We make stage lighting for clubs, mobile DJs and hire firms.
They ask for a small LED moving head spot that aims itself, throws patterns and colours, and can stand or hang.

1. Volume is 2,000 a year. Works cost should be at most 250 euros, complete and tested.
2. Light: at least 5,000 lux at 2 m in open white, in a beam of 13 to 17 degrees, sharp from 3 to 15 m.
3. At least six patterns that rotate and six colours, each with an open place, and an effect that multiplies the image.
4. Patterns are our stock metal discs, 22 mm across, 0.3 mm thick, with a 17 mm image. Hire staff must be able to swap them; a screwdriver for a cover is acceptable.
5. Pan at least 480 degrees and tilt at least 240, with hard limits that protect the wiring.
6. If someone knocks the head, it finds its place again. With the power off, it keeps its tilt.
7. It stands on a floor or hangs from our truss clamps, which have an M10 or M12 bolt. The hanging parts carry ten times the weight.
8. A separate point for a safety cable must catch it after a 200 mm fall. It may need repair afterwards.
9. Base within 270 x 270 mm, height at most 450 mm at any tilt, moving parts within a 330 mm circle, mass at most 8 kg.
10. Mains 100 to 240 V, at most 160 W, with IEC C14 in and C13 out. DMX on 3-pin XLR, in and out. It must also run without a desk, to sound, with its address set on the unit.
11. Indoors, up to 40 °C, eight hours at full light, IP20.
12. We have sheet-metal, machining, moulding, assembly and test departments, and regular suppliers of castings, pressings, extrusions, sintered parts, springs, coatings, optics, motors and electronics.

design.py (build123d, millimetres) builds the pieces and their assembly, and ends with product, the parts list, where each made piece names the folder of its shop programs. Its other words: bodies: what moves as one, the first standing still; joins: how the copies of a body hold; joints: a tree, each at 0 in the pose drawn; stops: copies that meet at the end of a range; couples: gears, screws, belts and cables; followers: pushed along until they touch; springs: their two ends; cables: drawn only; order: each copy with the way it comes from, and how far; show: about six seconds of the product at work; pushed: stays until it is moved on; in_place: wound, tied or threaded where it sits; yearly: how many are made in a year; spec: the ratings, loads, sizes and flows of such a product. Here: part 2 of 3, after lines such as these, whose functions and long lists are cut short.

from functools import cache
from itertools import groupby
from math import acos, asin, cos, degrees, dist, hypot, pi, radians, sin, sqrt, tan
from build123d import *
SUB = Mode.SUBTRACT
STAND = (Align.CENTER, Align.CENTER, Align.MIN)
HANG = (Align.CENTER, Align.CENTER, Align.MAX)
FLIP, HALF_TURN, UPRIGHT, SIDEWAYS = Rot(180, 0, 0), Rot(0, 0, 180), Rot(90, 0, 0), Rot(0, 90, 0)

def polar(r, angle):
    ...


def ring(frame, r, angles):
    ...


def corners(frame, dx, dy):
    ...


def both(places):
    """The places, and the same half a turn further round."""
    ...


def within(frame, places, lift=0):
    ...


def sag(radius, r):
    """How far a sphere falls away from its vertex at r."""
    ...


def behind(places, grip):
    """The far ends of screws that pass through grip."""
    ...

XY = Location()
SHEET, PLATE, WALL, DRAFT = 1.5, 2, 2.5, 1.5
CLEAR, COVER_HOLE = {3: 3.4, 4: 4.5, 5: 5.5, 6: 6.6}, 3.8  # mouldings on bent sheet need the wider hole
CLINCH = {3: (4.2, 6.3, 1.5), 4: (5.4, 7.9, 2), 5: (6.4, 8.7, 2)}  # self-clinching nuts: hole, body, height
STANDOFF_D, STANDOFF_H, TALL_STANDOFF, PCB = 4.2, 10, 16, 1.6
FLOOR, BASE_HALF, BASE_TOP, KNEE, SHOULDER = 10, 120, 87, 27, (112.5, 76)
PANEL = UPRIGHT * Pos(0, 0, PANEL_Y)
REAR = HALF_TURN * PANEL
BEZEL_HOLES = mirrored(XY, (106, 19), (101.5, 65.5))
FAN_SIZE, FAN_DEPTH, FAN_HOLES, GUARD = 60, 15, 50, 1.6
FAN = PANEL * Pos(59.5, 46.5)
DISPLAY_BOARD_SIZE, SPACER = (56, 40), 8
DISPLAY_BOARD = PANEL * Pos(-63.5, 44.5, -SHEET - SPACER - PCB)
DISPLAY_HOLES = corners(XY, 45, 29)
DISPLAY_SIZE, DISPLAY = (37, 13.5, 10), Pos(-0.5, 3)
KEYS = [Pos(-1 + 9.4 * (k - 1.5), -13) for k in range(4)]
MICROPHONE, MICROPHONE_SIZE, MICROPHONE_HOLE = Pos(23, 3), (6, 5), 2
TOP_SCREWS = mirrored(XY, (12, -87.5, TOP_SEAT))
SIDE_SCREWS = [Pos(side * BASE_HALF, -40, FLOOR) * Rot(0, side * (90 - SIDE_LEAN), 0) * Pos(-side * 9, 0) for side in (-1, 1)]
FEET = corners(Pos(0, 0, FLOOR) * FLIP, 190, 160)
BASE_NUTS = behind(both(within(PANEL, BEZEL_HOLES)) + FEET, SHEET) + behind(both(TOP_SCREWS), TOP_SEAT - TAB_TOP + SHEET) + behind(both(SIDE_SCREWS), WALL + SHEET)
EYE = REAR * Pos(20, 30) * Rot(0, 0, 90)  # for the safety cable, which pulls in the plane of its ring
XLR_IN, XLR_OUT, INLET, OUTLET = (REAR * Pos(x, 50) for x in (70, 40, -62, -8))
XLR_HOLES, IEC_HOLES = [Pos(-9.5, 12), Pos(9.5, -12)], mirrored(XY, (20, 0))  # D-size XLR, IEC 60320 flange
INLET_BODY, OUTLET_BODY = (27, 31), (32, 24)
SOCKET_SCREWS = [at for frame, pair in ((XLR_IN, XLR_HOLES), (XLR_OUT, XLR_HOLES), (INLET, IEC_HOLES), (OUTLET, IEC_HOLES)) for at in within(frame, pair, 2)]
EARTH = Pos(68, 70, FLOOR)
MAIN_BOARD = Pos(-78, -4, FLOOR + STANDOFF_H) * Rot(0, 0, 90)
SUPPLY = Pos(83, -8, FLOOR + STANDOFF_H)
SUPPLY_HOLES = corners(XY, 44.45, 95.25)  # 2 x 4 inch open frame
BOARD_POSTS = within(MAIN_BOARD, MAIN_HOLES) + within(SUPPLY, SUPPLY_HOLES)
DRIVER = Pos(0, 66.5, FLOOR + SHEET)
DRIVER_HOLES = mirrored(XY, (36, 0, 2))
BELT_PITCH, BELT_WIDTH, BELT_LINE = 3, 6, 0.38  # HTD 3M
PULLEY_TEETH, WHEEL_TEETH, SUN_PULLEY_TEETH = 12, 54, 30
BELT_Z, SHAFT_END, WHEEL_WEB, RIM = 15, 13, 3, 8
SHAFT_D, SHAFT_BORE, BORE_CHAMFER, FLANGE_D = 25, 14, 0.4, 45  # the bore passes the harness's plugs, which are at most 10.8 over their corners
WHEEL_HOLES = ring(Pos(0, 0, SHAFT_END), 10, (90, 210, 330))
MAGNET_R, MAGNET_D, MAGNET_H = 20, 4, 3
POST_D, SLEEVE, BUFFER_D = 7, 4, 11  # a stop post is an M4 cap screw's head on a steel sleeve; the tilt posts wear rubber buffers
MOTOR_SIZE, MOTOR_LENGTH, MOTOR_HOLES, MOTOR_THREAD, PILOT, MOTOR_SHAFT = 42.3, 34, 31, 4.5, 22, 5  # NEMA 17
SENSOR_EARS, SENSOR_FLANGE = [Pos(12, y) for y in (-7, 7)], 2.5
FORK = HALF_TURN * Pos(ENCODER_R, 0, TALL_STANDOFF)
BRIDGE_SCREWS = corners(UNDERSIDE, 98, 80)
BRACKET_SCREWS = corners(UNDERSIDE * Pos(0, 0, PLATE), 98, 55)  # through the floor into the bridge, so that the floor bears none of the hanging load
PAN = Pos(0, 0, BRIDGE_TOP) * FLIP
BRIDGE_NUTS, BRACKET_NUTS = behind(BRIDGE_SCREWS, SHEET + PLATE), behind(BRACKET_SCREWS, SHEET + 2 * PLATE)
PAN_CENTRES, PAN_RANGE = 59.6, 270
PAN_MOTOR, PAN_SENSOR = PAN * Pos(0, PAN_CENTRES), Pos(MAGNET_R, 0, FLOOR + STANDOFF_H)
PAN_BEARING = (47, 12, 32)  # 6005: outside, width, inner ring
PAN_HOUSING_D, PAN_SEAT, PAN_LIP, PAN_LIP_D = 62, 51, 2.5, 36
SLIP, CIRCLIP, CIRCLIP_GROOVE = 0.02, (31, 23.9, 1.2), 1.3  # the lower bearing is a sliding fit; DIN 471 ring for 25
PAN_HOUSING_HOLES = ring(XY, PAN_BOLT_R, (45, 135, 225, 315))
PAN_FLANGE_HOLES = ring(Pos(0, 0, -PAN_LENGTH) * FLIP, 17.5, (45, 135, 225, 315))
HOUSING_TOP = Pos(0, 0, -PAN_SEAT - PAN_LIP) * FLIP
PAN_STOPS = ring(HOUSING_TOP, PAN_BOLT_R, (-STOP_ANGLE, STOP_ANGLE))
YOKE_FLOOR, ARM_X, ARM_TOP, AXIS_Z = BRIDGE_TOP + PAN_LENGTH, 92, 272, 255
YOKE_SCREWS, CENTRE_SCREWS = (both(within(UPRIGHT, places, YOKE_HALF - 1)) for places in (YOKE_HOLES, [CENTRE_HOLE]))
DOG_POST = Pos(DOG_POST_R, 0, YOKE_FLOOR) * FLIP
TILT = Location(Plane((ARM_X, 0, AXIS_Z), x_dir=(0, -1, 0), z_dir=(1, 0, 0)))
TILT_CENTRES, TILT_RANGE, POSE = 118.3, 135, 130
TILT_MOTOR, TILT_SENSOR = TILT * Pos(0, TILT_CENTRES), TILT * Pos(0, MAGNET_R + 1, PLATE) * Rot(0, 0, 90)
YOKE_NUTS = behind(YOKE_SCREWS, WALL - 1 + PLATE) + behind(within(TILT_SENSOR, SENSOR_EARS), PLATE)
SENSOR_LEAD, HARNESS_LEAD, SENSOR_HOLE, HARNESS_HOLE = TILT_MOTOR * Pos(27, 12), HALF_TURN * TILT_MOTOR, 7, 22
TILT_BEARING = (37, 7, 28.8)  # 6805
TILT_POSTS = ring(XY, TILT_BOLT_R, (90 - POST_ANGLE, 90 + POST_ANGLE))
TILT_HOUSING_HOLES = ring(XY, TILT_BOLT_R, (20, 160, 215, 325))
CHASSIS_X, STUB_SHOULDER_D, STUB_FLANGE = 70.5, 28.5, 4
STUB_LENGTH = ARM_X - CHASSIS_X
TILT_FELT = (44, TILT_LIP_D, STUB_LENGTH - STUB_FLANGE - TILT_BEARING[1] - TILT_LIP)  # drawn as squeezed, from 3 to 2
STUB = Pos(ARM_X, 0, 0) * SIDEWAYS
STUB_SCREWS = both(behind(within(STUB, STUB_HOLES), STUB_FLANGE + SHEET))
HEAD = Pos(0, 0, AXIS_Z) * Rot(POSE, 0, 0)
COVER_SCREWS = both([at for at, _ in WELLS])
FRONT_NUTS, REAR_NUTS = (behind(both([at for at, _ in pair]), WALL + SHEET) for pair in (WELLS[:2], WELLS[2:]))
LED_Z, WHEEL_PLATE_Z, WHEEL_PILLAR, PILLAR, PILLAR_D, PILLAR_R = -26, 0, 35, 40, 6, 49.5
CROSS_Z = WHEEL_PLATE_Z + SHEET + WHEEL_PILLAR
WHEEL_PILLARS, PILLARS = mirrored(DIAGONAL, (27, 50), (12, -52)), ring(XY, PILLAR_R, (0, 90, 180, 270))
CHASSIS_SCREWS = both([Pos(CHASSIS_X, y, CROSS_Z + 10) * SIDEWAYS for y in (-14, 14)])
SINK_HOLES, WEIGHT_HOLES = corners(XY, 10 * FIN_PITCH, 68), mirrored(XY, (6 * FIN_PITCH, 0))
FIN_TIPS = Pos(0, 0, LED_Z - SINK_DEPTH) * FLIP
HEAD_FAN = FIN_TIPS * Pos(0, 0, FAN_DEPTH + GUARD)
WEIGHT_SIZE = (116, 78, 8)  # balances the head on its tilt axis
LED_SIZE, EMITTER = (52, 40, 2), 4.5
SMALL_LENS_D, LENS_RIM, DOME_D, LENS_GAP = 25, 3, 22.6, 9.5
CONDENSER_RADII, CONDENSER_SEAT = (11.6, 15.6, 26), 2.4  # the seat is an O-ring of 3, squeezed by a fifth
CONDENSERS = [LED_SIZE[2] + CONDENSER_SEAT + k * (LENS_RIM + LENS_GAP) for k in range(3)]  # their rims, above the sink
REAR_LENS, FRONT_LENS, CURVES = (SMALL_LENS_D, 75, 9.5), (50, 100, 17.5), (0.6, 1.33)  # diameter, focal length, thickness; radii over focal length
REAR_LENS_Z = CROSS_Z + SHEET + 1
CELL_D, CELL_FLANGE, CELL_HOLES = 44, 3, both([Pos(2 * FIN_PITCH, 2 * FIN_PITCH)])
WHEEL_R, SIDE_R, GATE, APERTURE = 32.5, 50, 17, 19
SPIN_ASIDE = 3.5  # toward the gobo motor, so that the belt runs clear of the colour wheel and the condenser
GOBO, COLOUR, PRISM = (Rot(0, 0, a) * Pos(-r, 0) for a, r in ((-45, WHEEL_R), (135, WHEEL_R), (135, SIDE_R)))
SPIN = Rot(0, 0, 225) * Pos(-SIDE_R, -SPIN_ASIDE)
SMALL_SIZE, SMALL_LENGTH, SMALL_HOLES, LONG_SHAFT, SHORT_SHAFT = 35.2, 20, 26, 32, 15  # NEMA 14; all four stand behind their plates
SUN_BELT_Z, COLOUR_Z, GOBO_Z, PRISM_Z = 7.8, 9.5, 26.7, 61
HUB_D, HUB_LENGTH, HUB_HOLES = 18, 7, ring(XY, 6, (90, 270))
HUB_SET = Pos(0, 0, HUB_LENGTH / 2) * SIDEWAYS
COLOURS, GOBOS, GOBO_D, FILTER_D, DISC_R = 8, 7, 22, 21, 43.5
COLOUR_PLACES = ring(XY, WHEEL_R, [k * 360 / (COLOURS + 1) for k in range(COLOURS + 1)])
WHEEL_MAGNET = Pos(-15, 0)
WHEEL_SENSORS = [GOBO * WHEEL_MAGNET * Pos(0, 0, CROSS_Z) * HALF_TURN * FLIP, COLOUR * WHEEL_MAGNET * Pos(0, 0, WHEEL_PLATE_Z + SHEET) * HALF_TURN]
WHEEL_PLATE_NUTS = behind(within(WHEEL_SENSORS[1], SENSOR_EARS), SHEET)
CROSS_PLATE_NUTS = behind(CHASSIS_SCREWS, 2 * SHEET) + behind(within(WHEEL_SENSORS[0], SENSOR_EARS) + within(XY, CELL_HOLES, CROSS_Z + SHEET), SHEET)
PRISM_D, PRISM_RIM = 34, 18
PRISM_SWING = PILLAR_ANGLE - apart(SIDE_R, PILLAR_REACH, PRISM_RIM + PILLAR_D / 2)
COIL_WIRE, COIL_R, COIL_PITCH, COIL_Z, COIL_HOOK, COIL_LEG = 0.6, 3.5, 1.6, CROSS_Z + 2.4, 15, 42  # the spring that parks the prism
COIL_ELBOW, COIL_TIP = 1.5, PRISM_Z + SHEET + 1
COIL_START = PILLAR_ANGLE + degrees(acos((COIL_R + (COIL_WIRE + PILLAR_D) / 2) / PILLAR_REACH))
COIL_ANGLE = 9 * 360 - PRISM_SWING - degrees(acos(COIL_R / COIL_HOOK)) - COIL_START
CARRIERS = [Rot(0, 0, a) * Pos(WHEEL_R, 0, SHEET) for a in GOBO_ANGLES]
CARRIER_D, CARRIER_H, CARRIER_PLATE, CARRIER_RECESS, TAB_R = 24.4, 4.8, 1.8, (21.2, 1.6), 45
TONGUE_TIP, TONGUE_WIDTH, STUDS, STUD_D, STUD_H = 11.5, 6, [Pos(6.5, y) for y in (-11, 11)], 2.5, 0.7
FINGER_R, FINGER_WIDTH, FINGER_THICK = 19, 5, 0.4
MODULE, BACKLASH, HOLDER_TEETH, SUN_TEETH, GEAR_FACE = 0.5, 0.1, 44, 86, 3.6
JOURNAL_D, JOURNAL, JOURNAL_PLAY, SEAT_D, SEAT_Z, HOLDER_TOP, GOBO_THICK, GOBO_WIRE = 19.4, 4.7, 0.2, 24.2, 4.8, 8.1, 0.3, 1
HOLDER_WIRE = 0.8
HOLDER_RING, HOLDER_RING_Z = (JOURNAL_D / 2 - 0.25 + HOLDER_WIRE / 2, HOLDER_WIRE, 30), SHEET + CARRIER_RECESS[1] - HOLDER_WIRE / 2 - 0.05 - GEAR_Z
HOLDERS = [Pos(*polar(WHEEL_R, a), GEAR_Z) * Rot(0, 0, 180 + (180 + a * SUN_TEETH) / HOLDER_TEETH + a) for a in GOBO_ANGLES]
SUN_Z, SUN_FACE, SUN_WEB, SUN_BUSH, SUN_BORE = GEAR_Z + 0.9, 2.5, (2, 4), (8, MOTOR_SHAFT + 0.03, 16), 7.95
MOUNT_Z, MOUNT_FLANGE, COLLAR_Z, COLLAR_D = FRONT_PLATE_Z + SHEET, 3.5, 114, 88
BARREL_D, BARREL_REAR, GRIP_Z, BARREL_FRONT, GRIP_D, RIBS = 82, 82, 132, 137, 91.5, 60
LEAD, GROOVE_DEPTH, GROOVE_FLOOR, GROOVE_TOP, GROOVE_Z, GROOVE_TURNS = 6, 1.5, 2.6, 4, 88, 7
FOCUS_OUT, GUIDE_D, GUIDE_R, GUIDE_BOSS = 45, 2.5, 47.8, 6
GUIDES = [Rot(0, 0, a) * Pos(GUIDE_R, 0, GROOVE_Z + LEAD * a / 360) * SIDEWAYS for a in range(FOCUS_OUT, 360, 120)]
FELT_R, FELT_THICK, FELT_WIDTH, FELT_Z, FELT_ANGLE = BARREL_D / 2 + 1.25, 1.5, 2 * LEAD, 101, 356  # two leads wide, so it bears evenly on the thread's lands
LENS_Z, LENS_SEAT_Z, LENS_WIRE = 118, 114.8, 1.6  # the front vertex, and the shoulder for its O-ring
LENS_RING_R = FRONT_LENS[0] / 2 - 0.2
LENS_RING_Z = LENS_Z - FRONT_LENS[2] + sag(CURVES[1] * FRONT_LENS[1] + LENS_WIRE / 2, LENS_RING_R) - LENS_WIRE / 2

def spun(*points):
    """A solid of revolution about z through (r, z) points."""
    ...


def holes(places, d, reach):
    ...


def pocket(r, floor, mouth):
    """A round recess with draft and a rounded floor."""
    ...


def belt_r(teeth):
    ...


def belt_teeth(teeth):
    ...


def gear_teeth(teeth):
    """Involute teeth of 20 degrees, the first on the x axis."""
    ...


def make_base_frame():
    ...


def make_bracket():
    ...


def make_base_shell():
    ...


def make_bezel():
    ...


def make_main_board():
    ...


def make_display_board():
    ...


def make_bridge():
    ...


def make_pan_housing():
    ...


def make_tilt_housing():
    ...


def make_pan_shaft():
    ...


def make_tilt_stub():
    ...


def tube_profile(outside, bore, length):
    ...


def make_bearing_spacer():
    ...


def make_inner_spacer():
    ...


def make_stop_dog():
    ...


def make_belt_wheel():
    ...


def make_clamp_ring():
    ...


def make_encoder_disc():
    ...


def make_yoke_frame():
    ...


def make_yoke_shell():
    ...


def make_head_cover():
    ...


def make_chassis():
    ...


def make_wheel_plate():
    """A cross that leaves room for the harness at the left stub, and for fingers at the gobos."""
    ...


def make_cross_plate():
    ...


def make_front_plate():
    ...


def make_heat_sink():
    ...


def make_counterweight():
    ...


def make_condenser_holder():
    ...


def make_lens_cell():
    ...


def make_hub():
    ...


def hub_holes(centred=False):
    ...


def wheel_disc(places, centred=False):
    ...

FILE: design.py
def make_colour_wheel():
    with BuildPart() as wheel:
        wheel_disc(COLOUR_PLACES)
    return wheel.part


def make_gobo_wheel():
    """Its reamed bore centres the holders on the shaft that carries the sun gear."""
    with BuildPart() as wheel:
        wheel_disc(CARRIERS, centred=True)
        holes([at * stud for at in CARRIERS for stud in STUDS], STUD_D + 0.05, SHEET)
    return wheel.part

def make_spring_pad():
    with BuildPart() as pad:
        Cylinder(HUB_D / 2 + 0.5, SHEET, align=STAND)
        hub_holes()
    return pad.part


def make_finger_spring():
    with BuildPart() as spring:
        with BuildSketch():
            Circle(HUB_D / 2)
            with PolarLocations(FINGER_R / 2, len(CARRIERS)):
                RectangleRounded(FINGER_R, FINGER_WIDTH, 1)
        extrude(amount=FINGER_THICK)
        hub_holes()
    return spring.part


def carrier_outline():
    with BuildSketch() as outline:
        with Locations((3, 0)):
            Rectangle(12, 28, align=(Align.MIN, Align.CENTER))
        with Locations((-WHEEL_R, 0)):
            Circle(TAB_R, mode=Mode.INTERSECT)
        Circle(CARRIER_D / 2)
        Rectangle(WHEEL_R - TONGUE_TIP, TONGUE_WIDTH, align=(Align.MAX, Align.CENTER))
        fillet(vertices().filter_by(lambda v: abs(v.Y) > 13 or v.X < -CARRIER_D / 2 - 1), 1)
    return outline.sketch


def make_gobo_carrier():
    """The holder's bearing. Its tongue slides under a finger and two studs settle into the wheel; its tab overhangs the rim, to lift and pull it out."""
    tip, knee = TONGUE_TIP - WHEEL_R, FINGER_R - 1 - WHEEL_R
    with BuildPart() as carrier:
        add(carrier_outline())
        extrude(amount=CARRIER_PLATE)
        Cylinder(CARRIER_D / 2, CARRIER_H, align=STAND)
        with BuildSketch(Plane.XZ):
            Polygon((tip, CARRIER_PLATE - 0.5), (knee, CARRIER_PLATE), (tip, CARRIER_PLATE), align=None)
        extrude(amount=TONGUE_WIDTH, both=True, mode=SUB)
        with Locations(*STUDS):
            Cone(STUD_D / 2 - STUD_H, STUD_D / 2, STUD_H, align=HANG)
        holes([XY], JOURNAL_D + JOURNAL_PLAY, CARRIER_H)
        holes([XY], *CARRIER_RECESS)
    return carrier.part


def make_gobo_holder():
    seat, bore, journal = GOBO_D / 2 + 0.15, GATE / 2, JOURNAL_D / 2
    with BuildPart() as holder:
        add(gear_teeth(HOLDER_TEETH))
        extrude(amount=GEAR_FACE)
        add(spun((0, -JOURNAL), (journal, -JOURNAL), (journal, GEAR_FACE), (SEAT_D / 2, GEAR_FACE), (SEAT_D / 2 - 0.06, HOLDER_TOP), (0, HOLDER_TOP)))
        add(spun((0, -JOURNAL), (bore + 0.2, -JOURNAL), (bore, SEAT_Z), (seat, SEAT_Z), (seat + 0.04, HOLDER_TOP), (0, HOLDER_TOP)), mode=SUB)
        with Locations((0, 0, HOLDER_RING_Z)):
            Torus(HOLDER_RING[0], HOLDER_WIRE / 2, mode=SUB)
    return holder.part

def make_sun_gear():
    face, (recess, web), neck = SUN_FACE, SUN_WEB, belt_r(SUN_PULLEY_TEETH)
    low = GOBO_Z - SUN_BELT_Z - RIM / 2 - SUN_Z
    top = low + RIM
    with BuildPart() as sun:
        add(gear_teeth(SUN_TEETH))
        extrude(amount=face)
        add(spun((0, face), (19.8, face), (19.7, web), (neck + 0.3, web), (neck + 0.1, low), (0, low)))
        with BuildSketch(Plane.XY.offset(low)):
            add(belt_teeth(SUN_PULLEY_TEETH))
        extrude(amount=RIM)
        add([pocket(18.5, recess, 0), pocket(neck - 3.1, web, top)], mode=SUB)
        add(spun((0, web), (6.3, web), (6.1, top), (0, top)))
        holes([XY], SUN_BORE, top)
    return sun.part


def wire_ring(r, wire, gap):
    """An open spring ring; r is the radius of the wire's middle."""
    with BuildPart() as spring:
        with BuildSketch(Plane.XZ), Locations((r, 0)):
            Circle(wire / 2)
        revolve(axis=Axis.Z, revolution_arc=360 - gap)
    return spring.part


GOBO_RING, LENS_RING = (GOBO_D / 2 + 0.2 - GOBO_WIRE / 2, GOBO_WIRE, 30), (LENS_RING_R, LENS_WIRE, 30)


def make_gobo_ring():
    return wire_ring(*GOBO_RING)


def make_holder_ring():
    return wire_ring(*HOLDER_RING)


def make_lens_ring():
    return wire_ring(*LENS_RING)


def make_prism_arm():
    with BuildPart() as arm:
        with BuildSketch():
            Circle(HUB_D / 2 + 1)
            Rectangle(SIDE_R, 12, align=(Align.MIN, Align.CENTER))
            with Locations((SIDE_R, 0)):
                Circle(PRISM_RIM)
                Circle(PRISM_RIM - 3, mode=SUB)
        extrude(amount=SHEET)
        hub_holes()
        holes([Pos(COIL_HOOK, (SHEET - COIL_WIRE) / 2)], SHEET, SHEET)
    return arm.part


def make_prism_spring():
    """Wound round the motor's shaft: one leg bears on a pillar, the other is hooked into the arm."""
    coil = Edge.make_helix(COIL_PITCH, COIL_PITCH * COIL_ANGLE / 360, COIL_R).moved(Pos(0, 0, COIL_Z) * Rot(0, 0, COIL_START))
    elbow = Vector(*polar(COIL_HOOK, -PRISM_SWING), (coil @ 1).Z)
    with BuildPart() as spring:
        with BuildLine() as wire:
            Line(coil @ 0 - Vector(polar(COIL_LEG, COIL_START + 90)), coil @ 0)
            add(coil)
            FilletPolyline(coil @ 1, elbow, (elbow.X, elbow.Y, COIL_TIP), radius=COIL_ELBOW)
        with BuildSketch(wire.wire() ^ 0):
            Circle(COIL_WIRE / 2)
        sweep(is_frenet=True)
    return spring.part

def make_lens_mount(drilled=True):
    bore, flange = BARREL_D / 2 + 0.2, MOUNT_Z + MOUNT_FLANGE
    with BuildPart() as mount:
        with BuildSketch(Plane.XY.offset(MOUNT_Z)):
            Circle(COLLAR_D / 2 + 2.5)
            with PolarLocations(PILLAR_R - 2, len(PILLARS)):
                SlotCenterToCenter(4, 9)
        extrude(amount=MOUNT_FLANGE, taper=DRAFT)
        add(spun((0, flange), (COLLAR_D / 2 + 0.4, flange), (COLLAR_D / 2, COLLAR_Z - 0.4), (COLLAR_D / 2 - 0.4, COLLAR_Z), (0, COLLAR_Z)))
        for guide in GUIDES:
            rise = guide.position.Z - MOUNT_Z
            with BuildSketch(guide * Rot(0, -90, 0) * Pos(rise * tan(radians(0.6)), 0, -rise)):
                Rectangle(GUIDE_BOSS, GUIDE_BOSS, align=(Align.MAX, Align.CENTER))
            extrude(amount=rise + GUIDE_BOSS / 2, taper=0.6)
        add(spun((0, MOUNT_Z), (bore + 0.25, MOUNT_Z), (bore, FELT_Z), (FELT_R - 0.06, FELT_Z), (FELT_R + 0.06, COLLAR_Z), (0, COLLAR_Z)), mode=SUB)
        holes(within(XY, PILLARS, MOUNT_Z), CLEAR[3], MOUNT_FLANGE)
        if drilled:
            holes(GUIDES, GUIDE_D, 8)
    return mount.part


def make_friction_ring():
    with BuildPart() as felt:
        with BuildSketch(Plane.XZ), Locations((FELT_R, 0)):
            Rectangle(FELT_THICK, FELT_WIDTH, align=(Align.MAX, Align.MIN))
        revolve(axis=Axis.Z, revolution_arc=FELT_ANGLE)
    return felt.part


def make_lens_barrel():
    r, bore, floor = BARREL_D / 2, FRONT_LENS[0] / 2 + 0.1, BARREL_D / 2 - GROOVE_DEPTH
    seat, lip, mouth = LENS_SEAT_Z, LENS_SEAT_Z + 2.2, LENS_RING_Z - 2.5
    with BuildPart() as turn:
        with BuildSketch(Plane.XZ):
            Polygon((floor, -GROOVE_FLOOR / 2), (r + 0.2, -GROOVE_TOP / 2), (r + 0.2, GROOVE_TOP / 2), (floor, GROOVE_FLOOR / 2), align=None)
        sweep(path=Edge.make_helix(LEAD, LEAD, r), is_frenet=True)
    with BuildPart() as barrel:
        add(spun((38, BARREL_REAR), (r - 0.5, BARREL_REAR), (r, BARREL_REAR + 1), (r, GRIP_Z), (GRIP_D / 2, GRIP_Z), (GRIP_D / 2 - 0.1, BARREL_FRONT - 0.5),
                 (GRIP_D / 2 - 0.6, BARREL_FRONT), (42, BARREL_FRONT), (37, 128), (36.8, lip + 3.5), (32.5, lip + 3.5), (32.4, lip), (bore - 1.5, lip), (bore - 1.6, seat),
                 (bore, seat), (bore + 0.15, mouth), (bore + 2.2, mouth), (bore + 2.4, seat), (34.6, seat), (34.7, seat + 3.5), (37.6, seat + 3.5)))
        with Locations((0, 0, LENS_RING_Z)):
            Torus(LENS_RING_R, LENS_WIRE / 2 + 0.05, mode=SUB)
        with BuildSketch(Plane.XY.offset(GRIP_Z)), PolarLocations(GRIP_D / 2, RIBS):
            Circle(1.1)
        extrude(amount=BARREL_FRONT - GRIP_Z - 0.7, taper=DRAFT)
        for k in range(GROOVE_TURNS):
            add(turn.part.moved(Pos(0, 0, GROOVE_Z + k * LEAD) * Rot(0, 0, -1.8) * Pos(0, 0, -0.03)), mode=SUB)
    return barrel.part


LENS_TUBE = tube_profile(SMALL_LENS_D, DOME_D + 0.2, LENS_GAP)


def make_lens_spacer():
    return spun(*LENS_TUBE)


# ---- Bought parts

SCREW_HEADS = {  # across, high, height of the straight side
    "ISO7045": {2.5: (5, 2.1, 0.9), 3: (5.6, 2.4, 1), 4: (8, 3.1, 1.3)},
    "ISO7380": {3: (5.7, 1.65, 0.4), 4: (7.6, 2.2, 0.5), 5: (9.5, 2.75, 0.4)},
    "flanged": {3: (6.9, 1.65, 0.6)},
    "ISO4762": {3: (5.5, 3, 2.7), 4: (7, 4, 3.6)}}
LOCK_NUT = {3: (5.5, 4), 4: (7, 5), 6: (10, 7)}  # across flats, height


@cache
def make_screw(standard, d, length):
    across, high, side = SCREW_HEADS[standard][d]
    return spun((0, -length), (d / 2, -length), (d / 2, 0), (across / 2, 0), (across / 2, side), (across / 2 - high + side, high), (0, high))


def make_ring(outside, bore, length, z=0):
    return spun((bore / 2, z), (outside / 2, z), (outside / 2, z + length), (bore / 2, z + length))


def make_hexagon(across, bore, length):
    with BuildPart() as nut:
        with BuildSketch():
            RegularPolygon(across / 2, 6, major_radius=False)
            Circle(bore / 2, mode=SUB)
        extrude(amount=length)
    return nut.part


def make_pin(d, length):
    return spun((0, 0), (d / 2, 0), (d / 2, length), (0, length))


@cache
def make_nut(standard, d):
    if standard != "CLINCH":
        return make_hexagon(LOCK_NUT[d][0], d, LOCK_NUT[d][1])
    hole, body, high = CLINCH[d]
    return spun((d / 2, -0.9), (hole / 2, -0.9), (hole / 2, 0), (body / 2, 0), (body / 2, high), (d / 2, high))


def make_foot():
    return spun((1.7, 0), (10, 0), (9, FLOOR), (4, FLOOR), (4, 4), (1.7, 4))


def make_grommet(hole, bore):
    with BuildPart() as grommet:
        add(make_ring(hole + 3, bore, PLATE + 3, -1.5))
        add(make_ring(2 * hole, hole, PLATE), mode=SUB)
    return grommet.part


def make_harness_bush():
    """Slit, so that it goes over the harness once that is threaded."""
    with BuildPart() as bush:
        add(spun((6, -12), (SHAFT_BORE / 2 + 0.03, -12), (SHAFT_BORE / 2 + 0.03, 0), (10, 0), (10, 1.6), (6, 1.6)))
        fillet(edges().group_by(Axis.Z)[-1].sort_by(SortBy.RADIUS)[0], 2)
        Box(12, 0.4, 30, align=(Align.MIN, Align.CENTER, Align.CENTER), mode=SUB)
    return bush.part


def make_circlip():
    with BuildPart() as clip:
        add(make_ring(*CIRCLIP))
        Box(CIRCLIP[0], 4, 2 * CIRCLIP[2], align=(Align.MIN, Align.CENTER, Align.CENTER), mode=SUB)
        holes(ring(XY, 13.8, (-15, 15)), 2, CIRCLIP[2])
    return clip.part


def make_safety_eye():
    with BuildPart() as eye:
        add(spun((0, -13), (3, -13), (3, 0), (8.5, 0), (8.5, 3), (5, 6), (0, 6)))
        with Locations(Pos(0, 0, 17) * UPRIGHT):
            Torus(11, 3)
    return eye.part


def make_o_ring(bore, cord):
    with BuildPart() as seal:
        Torus((bore + cord) / 2, cord / 2)
    return seal.part


def make_earth_lug():
    with BuildPart() as lug:
        add(make_ring(8, 4.3, 0.8))
        with Locations((3, 0, 0)):
            Box(10, 3.5, 0.8, align=(Align.MIN, Align.CENTER, Align.MIN))
    return lug.part


def make_inner_ring(bearing):
    return make_ring(bearing[2], SHAFT_D, bearing[1])


def make_outer_ring(bearing):
    outside, width, inner = bearing
    return spun((outside / 2 - 2, 0), (outside / 2, 0), (outside / 2, width), (outside / 2 - 2, width), (outside / 2 - 2, width - 0.3),
                (inner / 2 + 0.1, width - 0.3), (inner / 2 + 0.1, 0.3), (outside / 2 - 2, 0.3))


def make_stepper(size, length, spacing):
    with BuildPart() as motor:
        Box(size, size, length, align=HANG)
        chamfer(edges().filter_by(Axis.Z), size / 10)
        Cylinder(PILOT / 2, 2, align=STAND)
        holes([XY], MOTOR_SHAFT + 0.1, length)
        holes(corners(XY, spacing, spacing), 3, MOTOR_THREAD)
    return motor.part


def make_rotor(rear, front):
    return spun((0, -rear), (MOTOR_SHAFT / 2, -rear), (MOTOR_SHAFT / 2, front), (0, front))


PULLEY_SET = Pos(0, 0, -7.5) * SIDEWAYS


def make_pulley():
    with BuildPart() as pulley:
        add(belt_teeth(PULLEY_TEETH))
        extrude(amount=3.5, both=True)
        add(make_ring(15, MOTOR_SHAFT, 1, 3.5))
        add(spun((0, -3.5), (7.5, -3.5), (7.5, -4.5), (6.5, -4.5), (6.5, -10.5), (0, -10.5)))
        holes([XY], MOTOR_SHAFT, 11)
        holes([PULLEY_SET * Pos(0, 0, 7)], 3, 7)
    return pulley.part


def make_belt(teeth, centres):
    """Round a wheel at the origin and a motor pulley on the y axis; its teeth are left out"""
    large, small = belt_r(teeth), belt_r(PULLEY_TEETH)
    lean = degrees(asin((large - small) / centres))
    with BuildPart() as belt:
        for back, mode in ((1.2, Mode.ADD), (0, SUB)):
            (x1, y1), (x2, y2) = polar(large + back, lean), polar(small + back, lean)
            with BuildSketch():
                with BuildLine():
                    ThreePointArc((-x1, y1), (0, -large - back), (x1, y1))
                    Line((x1, y1), (x2, centres + y2))
                    ThreePointArc((x2, centres + y2), (0, centres + small + back), (-x2, centres + y2))
                    Line((-x2, centres + y2), (-x1, y1))
                make_face()
            extrude(amount=BELT_WIDTH / 2, both=True, mode=mode)
    return belt.part


def sensor_flange():
    x = SENSOR_EARS[0].position.X
    Box(x, 5, SENSOR_FLANGE, align=(Align.MIN, Align.CENTER, Align.MIN))
    with Locations((x, 0)):
        Box(8, 22, SENSOR_FLANGE, align=STAND)
    holes(SENSOR_EARS, 3.2, SENSOR_FLANGE)


def make_sensor():
    with BuildPart() as sensor:
        Box(5, 5, 6, align=STAND)
        sensor_flange()
    return sensor.part


def make_fork():
    with BuildPart() as fork:
        with BuildSketch(Plane.XZ):
            Polygon((-2, 0), (7, 0), (7, 7.5), (-2, 7.5), (-2, 5), (4, 5), (4, 2.5), (-2, 2.5), align=None)
        extrude(amount=2.5, both=True)
        sensor_flange()
    return fork.part


def make_fan():
    with BuildPart() as fan:
        with BuildSketch():
            RectangleRounded(FAN_SIZE, FAN_SIZE, 4)
            Circle(FAN_SIZE / 2 - 1.5, mode=SUB)
        extrude(amount=-FAN_DEPTH)
        with BuildSketch(Plane.XY.offset(-FAN_DEPTH)):
            Circle(12)
            with PolarLocations(20, 4):
                Rectangle(19, 3)
        extrude(amount=2)
        add(spun((0, -FAN_DEPTH), (1.5, -FAN_DEPTH), (1.5, -2), (0, -2)))
        holes(corners(XY, FAN_HOLES, FAN_HOLES), 3.5, FAN_DEPTH)
    return fan.part


def make_impeller():
    with BuildPart() as impeller:
        add(make_ring(24, 3.1, 11.9, -12.9))
        with Locations((0, 0, -7)), PolarLocations(19, 7):
            Box(16, 13, 0.8, rotation=(40, 0, 0))
    return impeller.part


def make_guard():
    eye = FAN_HOLES / 2
    with BuildPart() as guard:
        with Locations((0, 0, GUARD / 2)):
            for r in (8, 15.8, 23.8):
                Torus(r, 0.62)
        for side in (-1, 1):
            with BuildLine() as wire:
                FilletPolyline(*[(side * x, y, GUARD / 2) for x, y in ((eye - 2, eye - 2), (1, 0), (eye - 2, 2 - eye))], radius=4)
            with BuildSketch(wire.wires()[0] ^ 0):
                Circle(GUARD / 2 - 0.05)
            sweep()
        with Locations(*corners(XY, FAN_HOLES, FAN_HOLES)):
            add(make_ring(7, 3.6, GUARD))
    return guard.part


def make_display():
    with BuildPart() as display:
        Box(*DISPLAY_SIZE, align=STAND)
        with BuildSketch(Plane.XY.offset(DISPLAY_SIZE[2])), GridLocations(DISPLAY_SIZE[0] / 4, 0, 4, 1):
            with GridLocations(0, 4.3, 1, 3):
                Rectangle(3.4, 0.9)
            with GridLocations(4.7, 4.3, 2, 2):
                Rectangle(0.9, 3.4)
        extrude(amount=-0.3, mode=SUB)
    return display.part


def make_key():
    with BuildPart() as key:
        Box(6, 6, 3.6, align=STAND)
        Cone(1.8, 1.6, 11, align=STAND)
    return key.part


def make_xlr(male):
    with BuildPart() as socket:
        with BuildSketch():
            RectangleRounded(26, 31, 3)
        extrude(amount=2)
        Cylinder(11.8, 22, align=HANG)
        with Locations((0, 0, 2)):
            add(make_ring(19.5, 0.2 if male else 16, 15, -15), mode=SUB)
        with Locations(*ring(Pos(0, 0, -14), 4, (0, 180, 270))):
            Cylinder(1.2, 16 - 3 * male, align=STAND, mode=Mode.ADD if male else SUB)
        holes(XLR_HOLES, 3.2, 2)
    return socket.part


def make_iec(inlet):
    w, h = INLET_BODY if inlet else OUTLET_BODY
    with BuildPart() as socket:
        with BuildSketch():
            RectangleRounded(48, h + 3, 6)
        extrude(amount=2)
        Box(w, h, 22, align=HANG)
        with Locations((0, 5 * inlet, -15)):
            if inlet:
                Box(24, 16, 17, align=STAND, mode=SUB)
            with Locations((-7, -2), (7, -2), (0, 2)):
                Box(2, 4, 17 - 2 * inlet, align=STAND, mode=Mode.ADD if inlet else SUB)
        holes(IEC_HOLES, 3.2, 2)
    return socket.part


def make_supply():
    with BuildPart() as supply:
        Box(50.8, 101.6, PCB, align=STAND)
        Box(46, 84, 30, align=STAND)
        holes(SUPPLY_HOLES, 3.3, PCB)
    return supply.part


def make_driver():
    with BuildPart() as driver:
        Box(62, 30, 18, align=STAND)
        Box(80, 12, 2, align=STAND)
        holes(DRIVER_HOLES, 3.3, 2)
    return driver.part


def make_led():
    with BuildPart() as led:
        Box(*LED_SIZE, align=STAND)
        Box(EMITTER, EMITTER, LED_SIZE[2] + 1, align=STAND)
        holes(CELL_HOLES, CLEAR[3], LED_SIZE[2])
    return led.part


def make_condenser(radius):
    top = LENS_RIM + sag(radius, DOME_D / 2)
    with BuildPart() as lens:
        with BuildSketch(Plane.XZ):
            with BuildLine():
                Polyline((0, top), (0, 0), (SMALL_LENS_D / 2, 0), (SMALL_LENS_D / 2, LENS_RIM), (DOME_D / 2, LENS_RIM))
                TangentArc((0, top), (DOME_D / 2, LENS_RIM), tangent=(1, 0))
            make_face()
        revolve(axis=Axis.Z)
    return lens.part


def make_achromat(d, focal, thick):
    front, rear = ((d / 2, z + side * sag(curve * focal, d / 2)) for z, side, curve in zip((thick, 0), (-1, 1), CURVES))
    with BuildPart() as lens:
        with BuildSketch(Plane.XZ):
            with BuildLine():
                for vertex, rim in (((0, thick), front), ((0, 0), rear)):
                    TangentArc(vertex, rim, tangent=(1, 0))
                Line(front, rear)
                Line((0, 0), (0, thick))
            make_face()
        revolve(axis=Axis.Z)
    return lens.part


def make_gobo():
    with BuildPart() as gobo:
        Cylinder(GOBO_D / 2, GOBO_THICK, align=STAND)
        holes(ring(XY, GATE / 3, range(0, 360, 72)) + [XY], 4.5, GOBO_THICK)
    return gobo.part


def make_prism():
    with BuildPart() as prism:
        Cylinder(PRISM_D / 2, 6, align=STAND)
        for angle in (0, 120, 240):
            split(bisect_by=Plane(Pos(0, 0, 5.9) * Rot(0, 0, angle) * Rot(0, 12, 0)), keep=Keep.BOTTOM)
    return prism.part


# ---- Where the parts stand

MOTORS, WHEELS = [PAN_MOTOR, TILT_MOTOR], [PAN, HEAD * STUB]
CLAMP_RINGS = within(XY, WHEELS, SHAFT_END + WHEEL_WEB)
POSTS = [DOG_POST] + within(TILT, TILT_POSTS, PLATE)
STUBS = within(HEAD, both([STUB]))
PAN_BEARINGS = [PAN * FLIP * Pos(0, 0, z) for z in (0, PAN_SEAT - PAN_BEARING[1])]
TILT_BEARINGS = both([TILT * FLIP])
HARNESS_BUSHES = [CLAMP_RINGS[0] * Pos(0, 0, SHEET + SCREW_HEADS["ISO7045"][3][1]), Pos(0, 0, YOKE_FLOOR + PLATE),
                  STUBS[1] * Pos(0, 0, SHAFT_END), STUBS[1] * Pos(0, 0, -STUB_LENGTH - SHEET) * FLIP]
GOBO_MOTOR, SPIN_MOTOR, COLOUR_MOTOR = within(HEAD, (GOBO, SPIN, COLOUR), WHEEL_PLATE_Z)
PRISM_MOTOR = HEAD * PRISM * Pos(0, 0, CROSS_Z)
LONG_MOTORS = [GOBO_MOTOR, SPIN_MOTOR, PRISM_MOTOR]
SUN_BELT = HEAD * Pos(*(GOBO.position + (0, 0, SUN_BELT_Z))) * Rot(0, 0, Vector(0, 1).get_signed_angle(SPIN.position - GOBO.position, Vector(0, 0, 1)))
PULLEYS = within(XY, MOTORS, BELT_Z) + [HEAD * SPIN * Pos(0, 0, SUN_BELT_Z) * HALF_TURN * FLIP]
PRISM_ARM = HEAD * PRISM * Pos(0, 0, PRISM_Z) * Rot(0, 0, -PRISM_SWING)
GOBO_WHEEL, COLOUR_WHEEL = HEAD * GOBO * Pos(0, 0, GOBO_Z) * FLIP, HEAD * COLOUR * Pos(0, 0, COLOUR_Z)
HUBS = [GOBO_WHEEL * FLIP, COLOUR_WHEEL * FLIP, PRISM_ARM * FLIP * HALF_TURN]
SPRING_TOP = 3 * SHEET + FINGER_THICK

SUN_WASHERS = [GOBO_WHEEL * Pos(0, 0, SPRING_TOP + SCREW_HEADS["ISO7380"][3][1]), GOBO_MOTOR * Pos(0, 0, 2)]
SET_SCREWS = [at * Pos(0, 0, MOTOR_SHAFT / 2 + 4) for at in [p * PULLEY_SET for p in PULLEYS] + [h * HUB_SET for h in HUBS]]
SENSORS, FORKS = [PAN_SENSOR, TILT_SENSOR] + within(HEAD, WHEEL_SENSORS), [motor * FORK for motor in MOTORS]
SENSOR_SEATS, FORK_SEATS = ([at * ear for at in units for ear in SENSOR_EARS] for units in (SENSORS, FORKS))
MAGNETS = [WHEELS[0] * Pos(MAGNET_R, 0, BELT_Z + RIM / 2) * FLIP, WHEELS[1] * Pos(MAGNET_R, 0, BELT_Z - RIM / 2),
           GOBO_WHEEL * WHEEL_MAGNET * Pos(0, 0, SHEET - 0.2) * FLIP, COLOUR_WHEEL * WHEEL_MAGNET]
FANS = [FAN * Pos(0, 0, -SHEET - GUARD), HEAD * HEAD_FAN * Pos(0, 0, -GUARD)]
LED, CROSS_FACE = HEAD * Pos(0, 0, LED_Z), HEAD * Pos(0, 0, CROSS_Z + SHEET)

# Screws that clamp metal in yoke and head go in with thread-locker, which is not drawn
# None goes near ABS or PC, which it cracks: the flanged screws there have a dry locking patch, and at 0.2 Nm they press with 13 MPa.
SCREWS = {  # standard, diameter, length, places
    "Foot screw": ("ISO7045", 3, 8, within(XY, FEET, 4)),
    "Board screw": ("ISO7045", 3, 6, within(XY, BOARD_POSTS, PCB)),
    "Driver screw": ("ISO7380", 3, 8, behind(within(DRIVER, DRIVER_HOLES), 2 + SHEET)),
    "Bridge screw": ("ISO7045", 4, 6, BRIDGE_SCREWS),
    "Bracket screw": ("ISO7380", 5, 8, BRACKET_SCREWS),
    "Display screw": ("ISO7380", 3, 5, within(DISPLAY_BOARD * FLIP, DISPLAY_HOLES) + within(DISPLAY_BOARD, DISPLAY_HOLES, PCB + SPACER + SHEET)),
    "Fan screw": ("ISO7380", 3, 25, corners(FAN, FAN_HOLES, FAN_HOLES)),
    "Socket screw": ("ISO7380", 3, 8, SOCKET_SCREWS),
    "Shell screw": ("ISO7380", 3, 6, both(TOP_SCREWS + SIDE_SCREWS)),
    "Bezel screw": ("ISO7045", 3, 6, both(within(PANEL, BEZEL_HOLES, WALL))),
    "Pan housing screw": ("ISO7380", 4, 10, within(PAN, PAN_HOUSING_HOLES, PLATE)),
    "Stop screw": ("ISO4762", 3, 6, within(PAN, PAN_STOPS)),
    "Post screw": ("ISO4762", 4, 12, within(XY, POSTS, SLEEVE)),
    "Motor screw": ("ISO7045", 3, 6, [at for motor in MOTORS for at in corners(motor * Pos(0, 0, PLATE), MOTOR_HOLES, MOTOR_HOLES)]),
    "Wheel screw": ("ISO7045", 3, 10, [at for wheel in WHEELS for at in within(wheel, WHEEL_HOLES, WHEEL_WEB + SHEET)]),
    "Sensor screw": ("ISO7045", 3, 6, within(XY, SENSOR_SEATS + FORK_SEATS, SENSOR_FLANGE)),
    "Yoke screw": ("ISO7045", 4, 6, within(PAN, PAN_FLANGE_HOLES, PLATE)),
    "Yoke shell screw": ("flanged", 3, 5, YOKE_SCREWS),
    "Centre screw": ("flanged", 3, 4, CENTRE_SCREWS),
    "Tilt housing screw": ("ISO7380", 3, 8, both(within(TILT, TILT_HOUSING_HOLES, PLATE))),
    "Stub screw": ("ISO7380", 3, 5, within(HEAD, STUB_SCREWS)),
    "Sink screw": ("ISO7045", 3, 6, within(LED, SINK_HOLES, SHEET)),
    "LED screw": ("ISO7045", 3, 10, within(LED, CELL_HOLES, LED_SIZE[2] + CELL_FLANGE)),
    "Cell screw": ("ISO7045", 3, 6, within(CROSS_FACE, CELL_HOLES, CELL_FLANGE)),
    "Weight screw": ("ISO4762", 3, 35, within(HEAD * FIN_TIPS, WEIGHT_HOLES, WEIGHT_SIZE[2])),
    "Head fan screw": ("ISO4762", 3, 40, corners(HEAD * HEAD_FAN, FAN_HOLES, FAN_HOLES)),
    "Small motor screw": ("ISO7380", 3, 5, [at for motor in (COLOUR_MOTOR, *LONG_MOTORS) for at in corners(motor * Pos(0, 0, SHEET), SMALL_HOLES, SMALL_HOLES)]),
    "Spring screw": ("ISO7380", 3, 10, within(GOBO_WHEEL, HUB_HOLES, SPRING_TOP)),
    "Hub screw": ("ISO7380", 3, 6, [at for hub in HUBS[1:] for at in within(hub * FLIP, HUB_HOLES, SHEET)]),
    "Pillar screw": ("ISO7045", 3, 6, behind(within(HEAD, WHEEL_PILLARS, WHEEL_PLATE_Z) + within(HEAD, PILLARS, CROSS_Z), 0) + within(CROSS_FACE, WHEEL_PILLARS)),
    "Mount screw": ("flanged", 3, 10, within(HEAD, PILLARS, MOUNT_Z + MOUNT_FLANGE)),
    "Guide screw": ("ISO7045", GUIDE_D, 8, within(HEAD, GUIDES)),
    "Chassis screw": ("ISO7045", 3, 5, within(HEAD, CHASSIS_SCREWS)),
    "Cover screw": ("flanged", 3, 6, within(HEAD, COVER_SCREWS))}
NUTS = {  # standard, diameter, places
    "Base nut": ("CLINCH", 3, BASE_NUTS),
    "Bracket nut": ("CLINCH", 5, BRACKET_NUTS),
    "Bridge nut": ("CLINCH", 4, BRIDGE_NUTS),
    "Yoke nut": ("CLINCH", 3, YOKE_NUTS),
    "Chassis nut": ("CLINCH", 3, within(HEAD, REAR_NUTS)),
    "Wheel plate nut": ("CLINCH", 3, within(HEAD, WHEEL_PLATE_NUTS)),
    "Cross plate nut": ("CLINCH", 3, within(HEAD, CROSS_PLATE_NUTS)),
    "Front plate nut": ("CLINCH", 3, within(HEAD, FRONT_NUTS)),
    "Fan nut": ("ISO10511", 3, behind(corners(FANS[0], FAN_HOLES, FAN_HOLES), FAN_DEPTH)),
    "Socket nut": ("ISO10511", 3, behind(SOCKET_SCREWS, 2 + SHEET)),
    "Driver nut": ("ISO10511", 3, within(DRIVER, DRIVER_HOLES)),
    "Eye nut": ("ISO10511", 6, behind([EYE], SHEET + 1.6)),
    "Post nut": ("ISO10511", 4, behind([DOG_POST], PLATE))}


def at_each(places, piece):
    return [place * piece for place in places]


def screws(name):
    *size, places = SCREWS[name]
    return at_each(places, make_screw(*size))


def nuts(name):
    *size, places = NUTS[name]
    return at_each(places, make_nut(*size))


if __name__ == "__main__":
    assembly = Compound(children=[
        XY * make_base_frame(),  # Base frame-1
        *at_each([XY, HALF_TURN], make_base_shell()),  # Base shell
        *at_each([PANEL, REAR], make_bezel()),  # Bezel
        *at_each(FEET, make_foot()),  # Foot
        XY * make_bracket(),  # Hanging bracket-1
        EYE * make_safety_eye(),  # Safety eye-1
        EYE * make_ring(18, 6.4, 1.6, -SHEET - 1.6),  # Eye washer-1
        *at_each(within(XY, BOARD_POSTS + SENSOR_SEATS[:2], -STANDOFF_H), make_ring(STANDOFF_D, 3, STANDOFF_H)),  # Standoff
        *at_each(within(XY, FORK_SEATS, -TALL_STANDOFF), make_ring(STANDOFF_D, 3, TALL_STANDOFF)),  # Tall standoff
        EARTH * make_pin(4, 12),  # Earth stud-1
        EARTH * Pos(0, 0, SHEET) * make_earth_lug(),  # Earth lug-1
        EARTH * Pos(0, 0, SHEET + 0.8) * make_hexagon(7, 4, 3.2),  # Earth nut-1
        MAIN_BOARD * make_main_board(),  # Main board-1
        SUPPLY * make_supply(),  # Power supply-1
        DRIVER * make_driver(),  # LED driver-1
        DISPLAY_BOARD * make_display_board(),  # Display board-1
        DISPLAY_BOARD * DISPLAY * Pos(0, 0, PCB) * make_display(),  # Display-1
        *at_each(within(DISPLAY_BOARD, KEYS, PCB), make_key()),  # Key
        DISPLAY_BOARD * MICROPHONE * Pos(0, 0, PCB) * make_pin(*MICROPHONE_SIZE),  # Microphone-1
        *at_each(within(DISPLAY_BOARD, DISPLAY_HOLES, PCB), make_hexagon(5, 3, SPACER)),  # Display spacer
        *at_each(FANS, make_fan()),  # Fan
        *at_each(FANS, make_impeller()),  # Impeller
        *at_each(FANS, make_guard()),  # Fan guard
        XLR_IN * make_xlr(True),  # DMX input-1
        XLR_OUT * make_xlr(False),  # DMX output-1
        INLET * make_iec(True),  # Mains inlet-1
        OUTLET * make_iec(False),  # Mains outlet-1
        XY * make_bridge(),  # Pan bridge-1
        PAN * make_pan_housing(),  # Pan housing-1
        *at_each(PAN_BEARINGS, make_outer_ring(PAN_BEARING)),  # Pan bearing outer
        *at_each(PAN_BEARINGS, make_inner_ring(PAN_BEARING)),  # Pan bearing inner
        PAN_BEARINGS[0] * Pos(0, 0, PAN_BEARING[1]) * make_bearing_spacer(),  # Bearing spacer-1
        PAN_BEARINGS[0] * Pos(0, 0, PAN_BEARING[1]) * make_inner_spacer(),  # Inner spacer-1
        WHEELS[0] * make_pan_shaft(),  # Pan shaft-1
        PAN * Pos(0, 0, 0.05) * make_circlip(),  # Circlip-1
        PAN * HOUSING_TOP * Pos(0, 0, 0.2) * make_stop_dog(),  # Stop dog-1
        *at_each(WHEELS, make_belt_wheel()),  # Belt wheel
        *at_each(CLAMP_RINGS, make_clamp_ring()),  # Clamp ring
        *at_each(HARNESS_BUSHES, make_harness_bush()),  # Harness bush
        *at_each(MOTORS, make_stepper(MOTOR_SIZE, MOTOR_LENGTH, MOTOR_HOLES)),  # Stepper
        *at_each(MOTORS, make_rotor(MOTOR_LENGTH, 22)),  # Rotor
        *at_each(PULLEYS, make_pulley()),  # Pulley
        *at_each(SET_SCREWS, make_pin(3, -4)),  # Set screw
        PAN * Pos(0, 0, BELT_Z) * make_belt(WHEEL_TEETH, PAN_CENTRES),  # Pan belt-1
        TILT * Pos(0, 0, BELT_Z) * make_belt(WHEEL_TEETH, TILT_CENTRES),  # Tilt belt-1
        *at_each(SENSORS, make_sensor()),  # Home sensor
        *at_each(within(XY, PULLEYS[:2], 4.5), make_encoder_disc()),  # Encoder disc
        *at_each(FORKS, make_fork()),  # Encoder fork
        *at_each(MAGNETS, make_pin(MAGNET_D, MAGNET_H)),  # Magnet
        XY * make_yoke_frame(),  # Yoke frame-1
        SENSOR_LEAD * make_grommet(SENSOR_HOLE, 4.5),  # Grommet-1
        HARNESS_LEAD * make_grommet(HARNESS_HOLE, 16),  # Harness grommet-1
        *at_each(both([UPRIGHT]), make_yoke_shell()),  # Yoke shell
        *at_each(POSTS, make_ring(POST_D, 4.3, SLEEVE)),  # Post sleeve
        *at_each(POSTS[1:], make_ring(BUFFER_D, POST_D - 0.4, 2 * SLEEVE)),  # Buffer
        *at_each(both([TILT]), make_tilt_housing()),  # Tilt housing
        *at_each(TILT_BEARINGS, make_outer_ring(TILT_BEARING)),  # Tilt bearing outer
        *at_each(TILT_BEARINGS, make_inner_ring(TILT_BEARING)),  # Tilt bearing inner
        *at_each(STUBS, make_tilt_stub()),  # Tilt stub
        *at_each(within(XY, STUBS, STUB_FLANGE - STUB_LENGTH), make_ring(*TILT_FELT)),  # Tilt felt
        HEAD * make_chassis(),  # Chassis-1
        *at_each([HEAD, HEAD * HALF_TURN], make_head_cover()),  # Head cover
        LED * make_heat_sink(),  # Heat sink-1
        LED * make_led(),  # LED-1
        LED * Pos(0, 0, LED_SIZE[2]) * make_condenser_holder(),  # Condenser holder-1
        LED * Pos(0, 0, LED_SIZE[2] + CONDENSER_SEAT / 2) * make_o_ring(18.5, 3),  # Condenser ring-1
        LED * Pos(0, 0, CONDENSERS[0]) * make_condenser(CONDENSER_RADII[0]),  # Condenser-1
        LED * Pos(0, 0, CONDENSERS[1]) * make_condenser(CONDENSER_RADII[1]),  # Second condenser-1
        LED * Pos(0, 0, CONDENSERS[2] + LENS_RIM) * FLIP * make_condenser(CONDENSER_RADII[2]),  # Field lens-1
        *at_each([LED * Pos(0, 0, z + LENS_RIM) for z in CONDENSERS[:2]], make_lens_spacer()),  # Lens spacer
        HEAD * FIN_TIPS * make_counterweight(),  # Counterweight-1
        HEAD * make_wheel_plate(),  # Wheel plate-1
        *at_each(LONG_MOTORS, make_stepper(SMALL_SIZE, SMALL_LENGTH, SMALL_HOLES)),  # Small stepper
        *at_each(LONG_MOTORS, make_rotor(SMALL_LENGTH, LONG_SHAFT)),  # Small rotor
        COLOUR_MOTOR * make_stepper(SMALL_SIZE, SMALL_LENGTH, SMALL_HOLES),  # Colour stepper-1
        COLOUR_MOTOR * make_rotor(SMALL_LENGTH, SHORT_SHAFT),  # Colour rotor-1
        *at_each(HUBS, make_hub()),  # Hub
        COLOUR_WHEEL * make_colour_wheel(),  # Colour wheel-1
        *at_each(within(COLOUR_WHEEL * FLIP, COLOUR_PLACES[1:]), make_pin(FILTER_D, 1.1)),  # Colour filter
        GOBO_WHEEL * make_gobo_wheel(),  # Gobo wheel-1
        *at_each([GOBO_WHEEL * Pos(0, 0, z) for z in (SHEET, SPRING_TOP - SHEET)], make_spring_pad()),  # Spring pad
        GOBO_WHEEL * Pos(0, 0, 2 * SHEET) * make_finger_spring(),  # Finger spring-1

        *at_each(within(GOBO_WHEEL, CARRIERS), make_gobo_carrier()),  # Gobo carrier
        *at_each(within(GOBO_WHEEL, HOLDERS), make_gobo_holder()),  # Gobo holder
        *at_each(within(GOBO_WHEEL, HOLDERS, HOLDER_RING_Z), make_holder_ring()),  # Holder ring
        *at_each(within(GOBO_WHEEL, HOLDERS[1:], SEAT_Z), make_gobo()),  # Gobo
        *at_each(within(GOBO_WHEEL, HOLDERS[1:], SEAT_Z + GOBO_THICK + GOBO_WIRE / 2), make_gobo_ring()),  # Gobo ring
        GOBO_WHEEL * Pos(0, 0, SUN_Z) * make_sun_gear(),  # Sun gear-1
        SUN_WASHERS[0] * Pos(0, 0, 1.07) * make_ring(*SUN_BUSH),  # Sun bush-1
        *at_each(SUN_WASHERS, make_ring(10, 5.3, 1)),  # Washer

        SUN_BELT * make_belt(SUN_PULLEY_TEETH, hypot(WHEEL_R - SPIN_ASIDE, SIDE_R)),  # Gobo belt-1
        *at_each(within(HEAD, WHEEL_PILLARS, WHEEL_PLATE_Z + SHEET), make_ring(PILLAR_D, 3, WHEEL_PILLAR)),  # Wheel pillar
        HEAD * make_cross_plate(),  # Cross plate-1
        CROSS_FACE * make_lens_cell(),  # Lens cell-1
        CROSS_FACE * Pos(0, 0, 0.83) * make_o_ring(21, 2),  # Cell ring-1
        HEAD * Pos(0, 0, REAR_LENS_Z) * make_achromat(*REAR_LENS),  # Rear lens-1
        PRISM_ARM * make_prism_arm(),  # Prism arm-1
        PRISM_ARM * Pos(SIDE_R, 0) * FLIP * make_prism(),  # Prism-1
        HEAD * PRISM * make_prism_spring(),  # Prism spring-1
        *at_each(within(CROSS_FACE, PILLARS), make_ring(PILLAR_D, 3, PILLAR)),  # Pillar
        HEAD * make_front_plate(),  # Front plate-1
        HEAD * make_lens_mount(),  # Lens mount-1
        HEAD * Pos(0, 0, FELT_Z) * make_friction_ring(),  # Friction ring-1
        HEAD * make_lens_barrel(),  # Lens barrel-1
        HEAD * Pos(0, 0, LENS_Z - FRONT_LENS[2]) * make_achromat(*FRONT_LENS),  # Lens-1
        HEAD * Pos(0, 0, LENS_SEAT_Z - 0.85) * make_o_ring(46, 2),  # Lens cushion-1
        HEAD * Pos(0, 0, LENS_RING_Z) * make_lens_ring(),  # Lens ring-1
        *screws("Foot screw"),  # Foot screw
        *screws("Board screw"),  # Board screw
        *screws("Driver screw"),  # Driver screw
        *screws("Bridge screw"),  # Bridge screw
        *screws("Bracket screw"),  # Bracket screw
        *screws("Display screw"),  # Display screw
        *screws("Fan screw"),  # Fan screw
        *screws("Socket screw"),  # Socket screw
        *screws("Shell screw"),  # Shell screw
        *screws("Bezel screw"),  # Bezel screw
        *screws("Pan housing screw"),  # Pan housing screw
        *screws("Stop screw"),  # Stop screw
        *screws("Post screw"),  # Post screw
        *screws("Motor screw"),  # Motor screw
        *screws("Wheel screw"),  # Wheel screw
        *screws("Sensor screw"),  # Sensor screw
        *screws("Yoke screw"),  # Yoke screw
        *screws("Yoke shell screw"),  # Yoke shell screw
        *screws("Centre screw"),  # Centre screw
        *screws("Tilt housing screw"),  # Tilt housing screw
        *screws("Stub screw"),  # Stub screw
        *screws("Sink screw"),  # Sink screw
        *screws("LED screw"),  # LED screw
        *screws("Cell screw"),  # Cell screw
        *screws("Weight screw"),  # Weight screw
        *screws("Head fan screw"),  # Head fan screw
        *screws("Small motor screw"),  # Small motor screw
        *screws("Hub screw"),  # Hub screw
        *screws("Spring screw"),  # Spring screw
        *screws("Pillar screw"),  # Pillar screw
        *screws("Mount screw"),  # Mount screw
        *screws("Guide screw"),  # Guide screw
        *screws("Chassis screw"),  # Chassis screw
        *screws("Cover screw"),  # Cover screw
        *nuts("Base nut"),  # Base nut
        *nuts("Bracket nut"),  # Bracket nut
        *nuts("Bridge nut"),  # Bridge nut
        *nuts("Yoke nut"),  # Yoke nut
        *nuts("Chassis nut"),  # Chassis nut
        *nuts("Wheel plate nut"),  # Wheel plate nut
        *nuts("Cross plate nut"),  # Cross plate nut
        *nuts("Front plate nut"),  # Front plate nut
        *nuts("Fan nut"),  # Fan nut
        *nuts("Socket nut"),  # Socket nut
        *nuts("Driver nut"),  # Driver nut
        *nuts("Eye nut"),  # Eye nut
        *nuts("Post nut"),  # Post nut
    ])


# ---- The product

def copies(name, last=None, first=1):
    return [f"{name}-{k}" for k in range(first, (last or len((SCREWS | NUTS)[name][-1])) + 1)]


def spot(frame, *point):
    return [round(v, 3) for v in (frame * Pos(*point or (0, 0, 0))).position]


def way(frame, *direction):
    return [round(v, 5) for v in (frame * Pos(*direction or (0, 0, 1))).position - frame.position]


def put(frame, travel, *names):
    """A step in which the copies come in along the frame's z."""
    return {"put": list(names), "from": way(frame), "travel": travel}


def fitted(name, last=None, first=1):
    """A step for each run of screws or nuts that point the same way."""
    places, length = (SCREWS | NUTS)[name][-1], SCREWS[name][2] if name in SCREWS else 2
    runs = groupby(zip(copies(name, last, first), places[first - 1:]), lambda pair: way(pair[1]))
    return [{"put": [copy for copy, _ in run], "from": direction, "travel": length + 4} for direction, run in runs]


def hinge(name, on, frame, span=None, **more):
    return {"name": name, "type": "hinge", "on": on, "moves": name, "at": spot(frame), "axis": way(frame), **({"range": span} if span else {}), **more}


def cable(d, *legs, colour="black"):
    """A lead through legs of (body, frame, points)."""
    stops = [(body, Vector(spot(frame, *point))) for body, frame, points in legs for point in points]
    heading = [(stops[min(k + 1, len(stops) - 1)][1] - stops[max(k - 1, 0)][1]).normalized() for k in range(len(stops))]
    return {"d": d, "finish": f"{colour} plastic", "through": [[body, list(point), list(along)] for (body, point), along in zip(stops, heading)]}
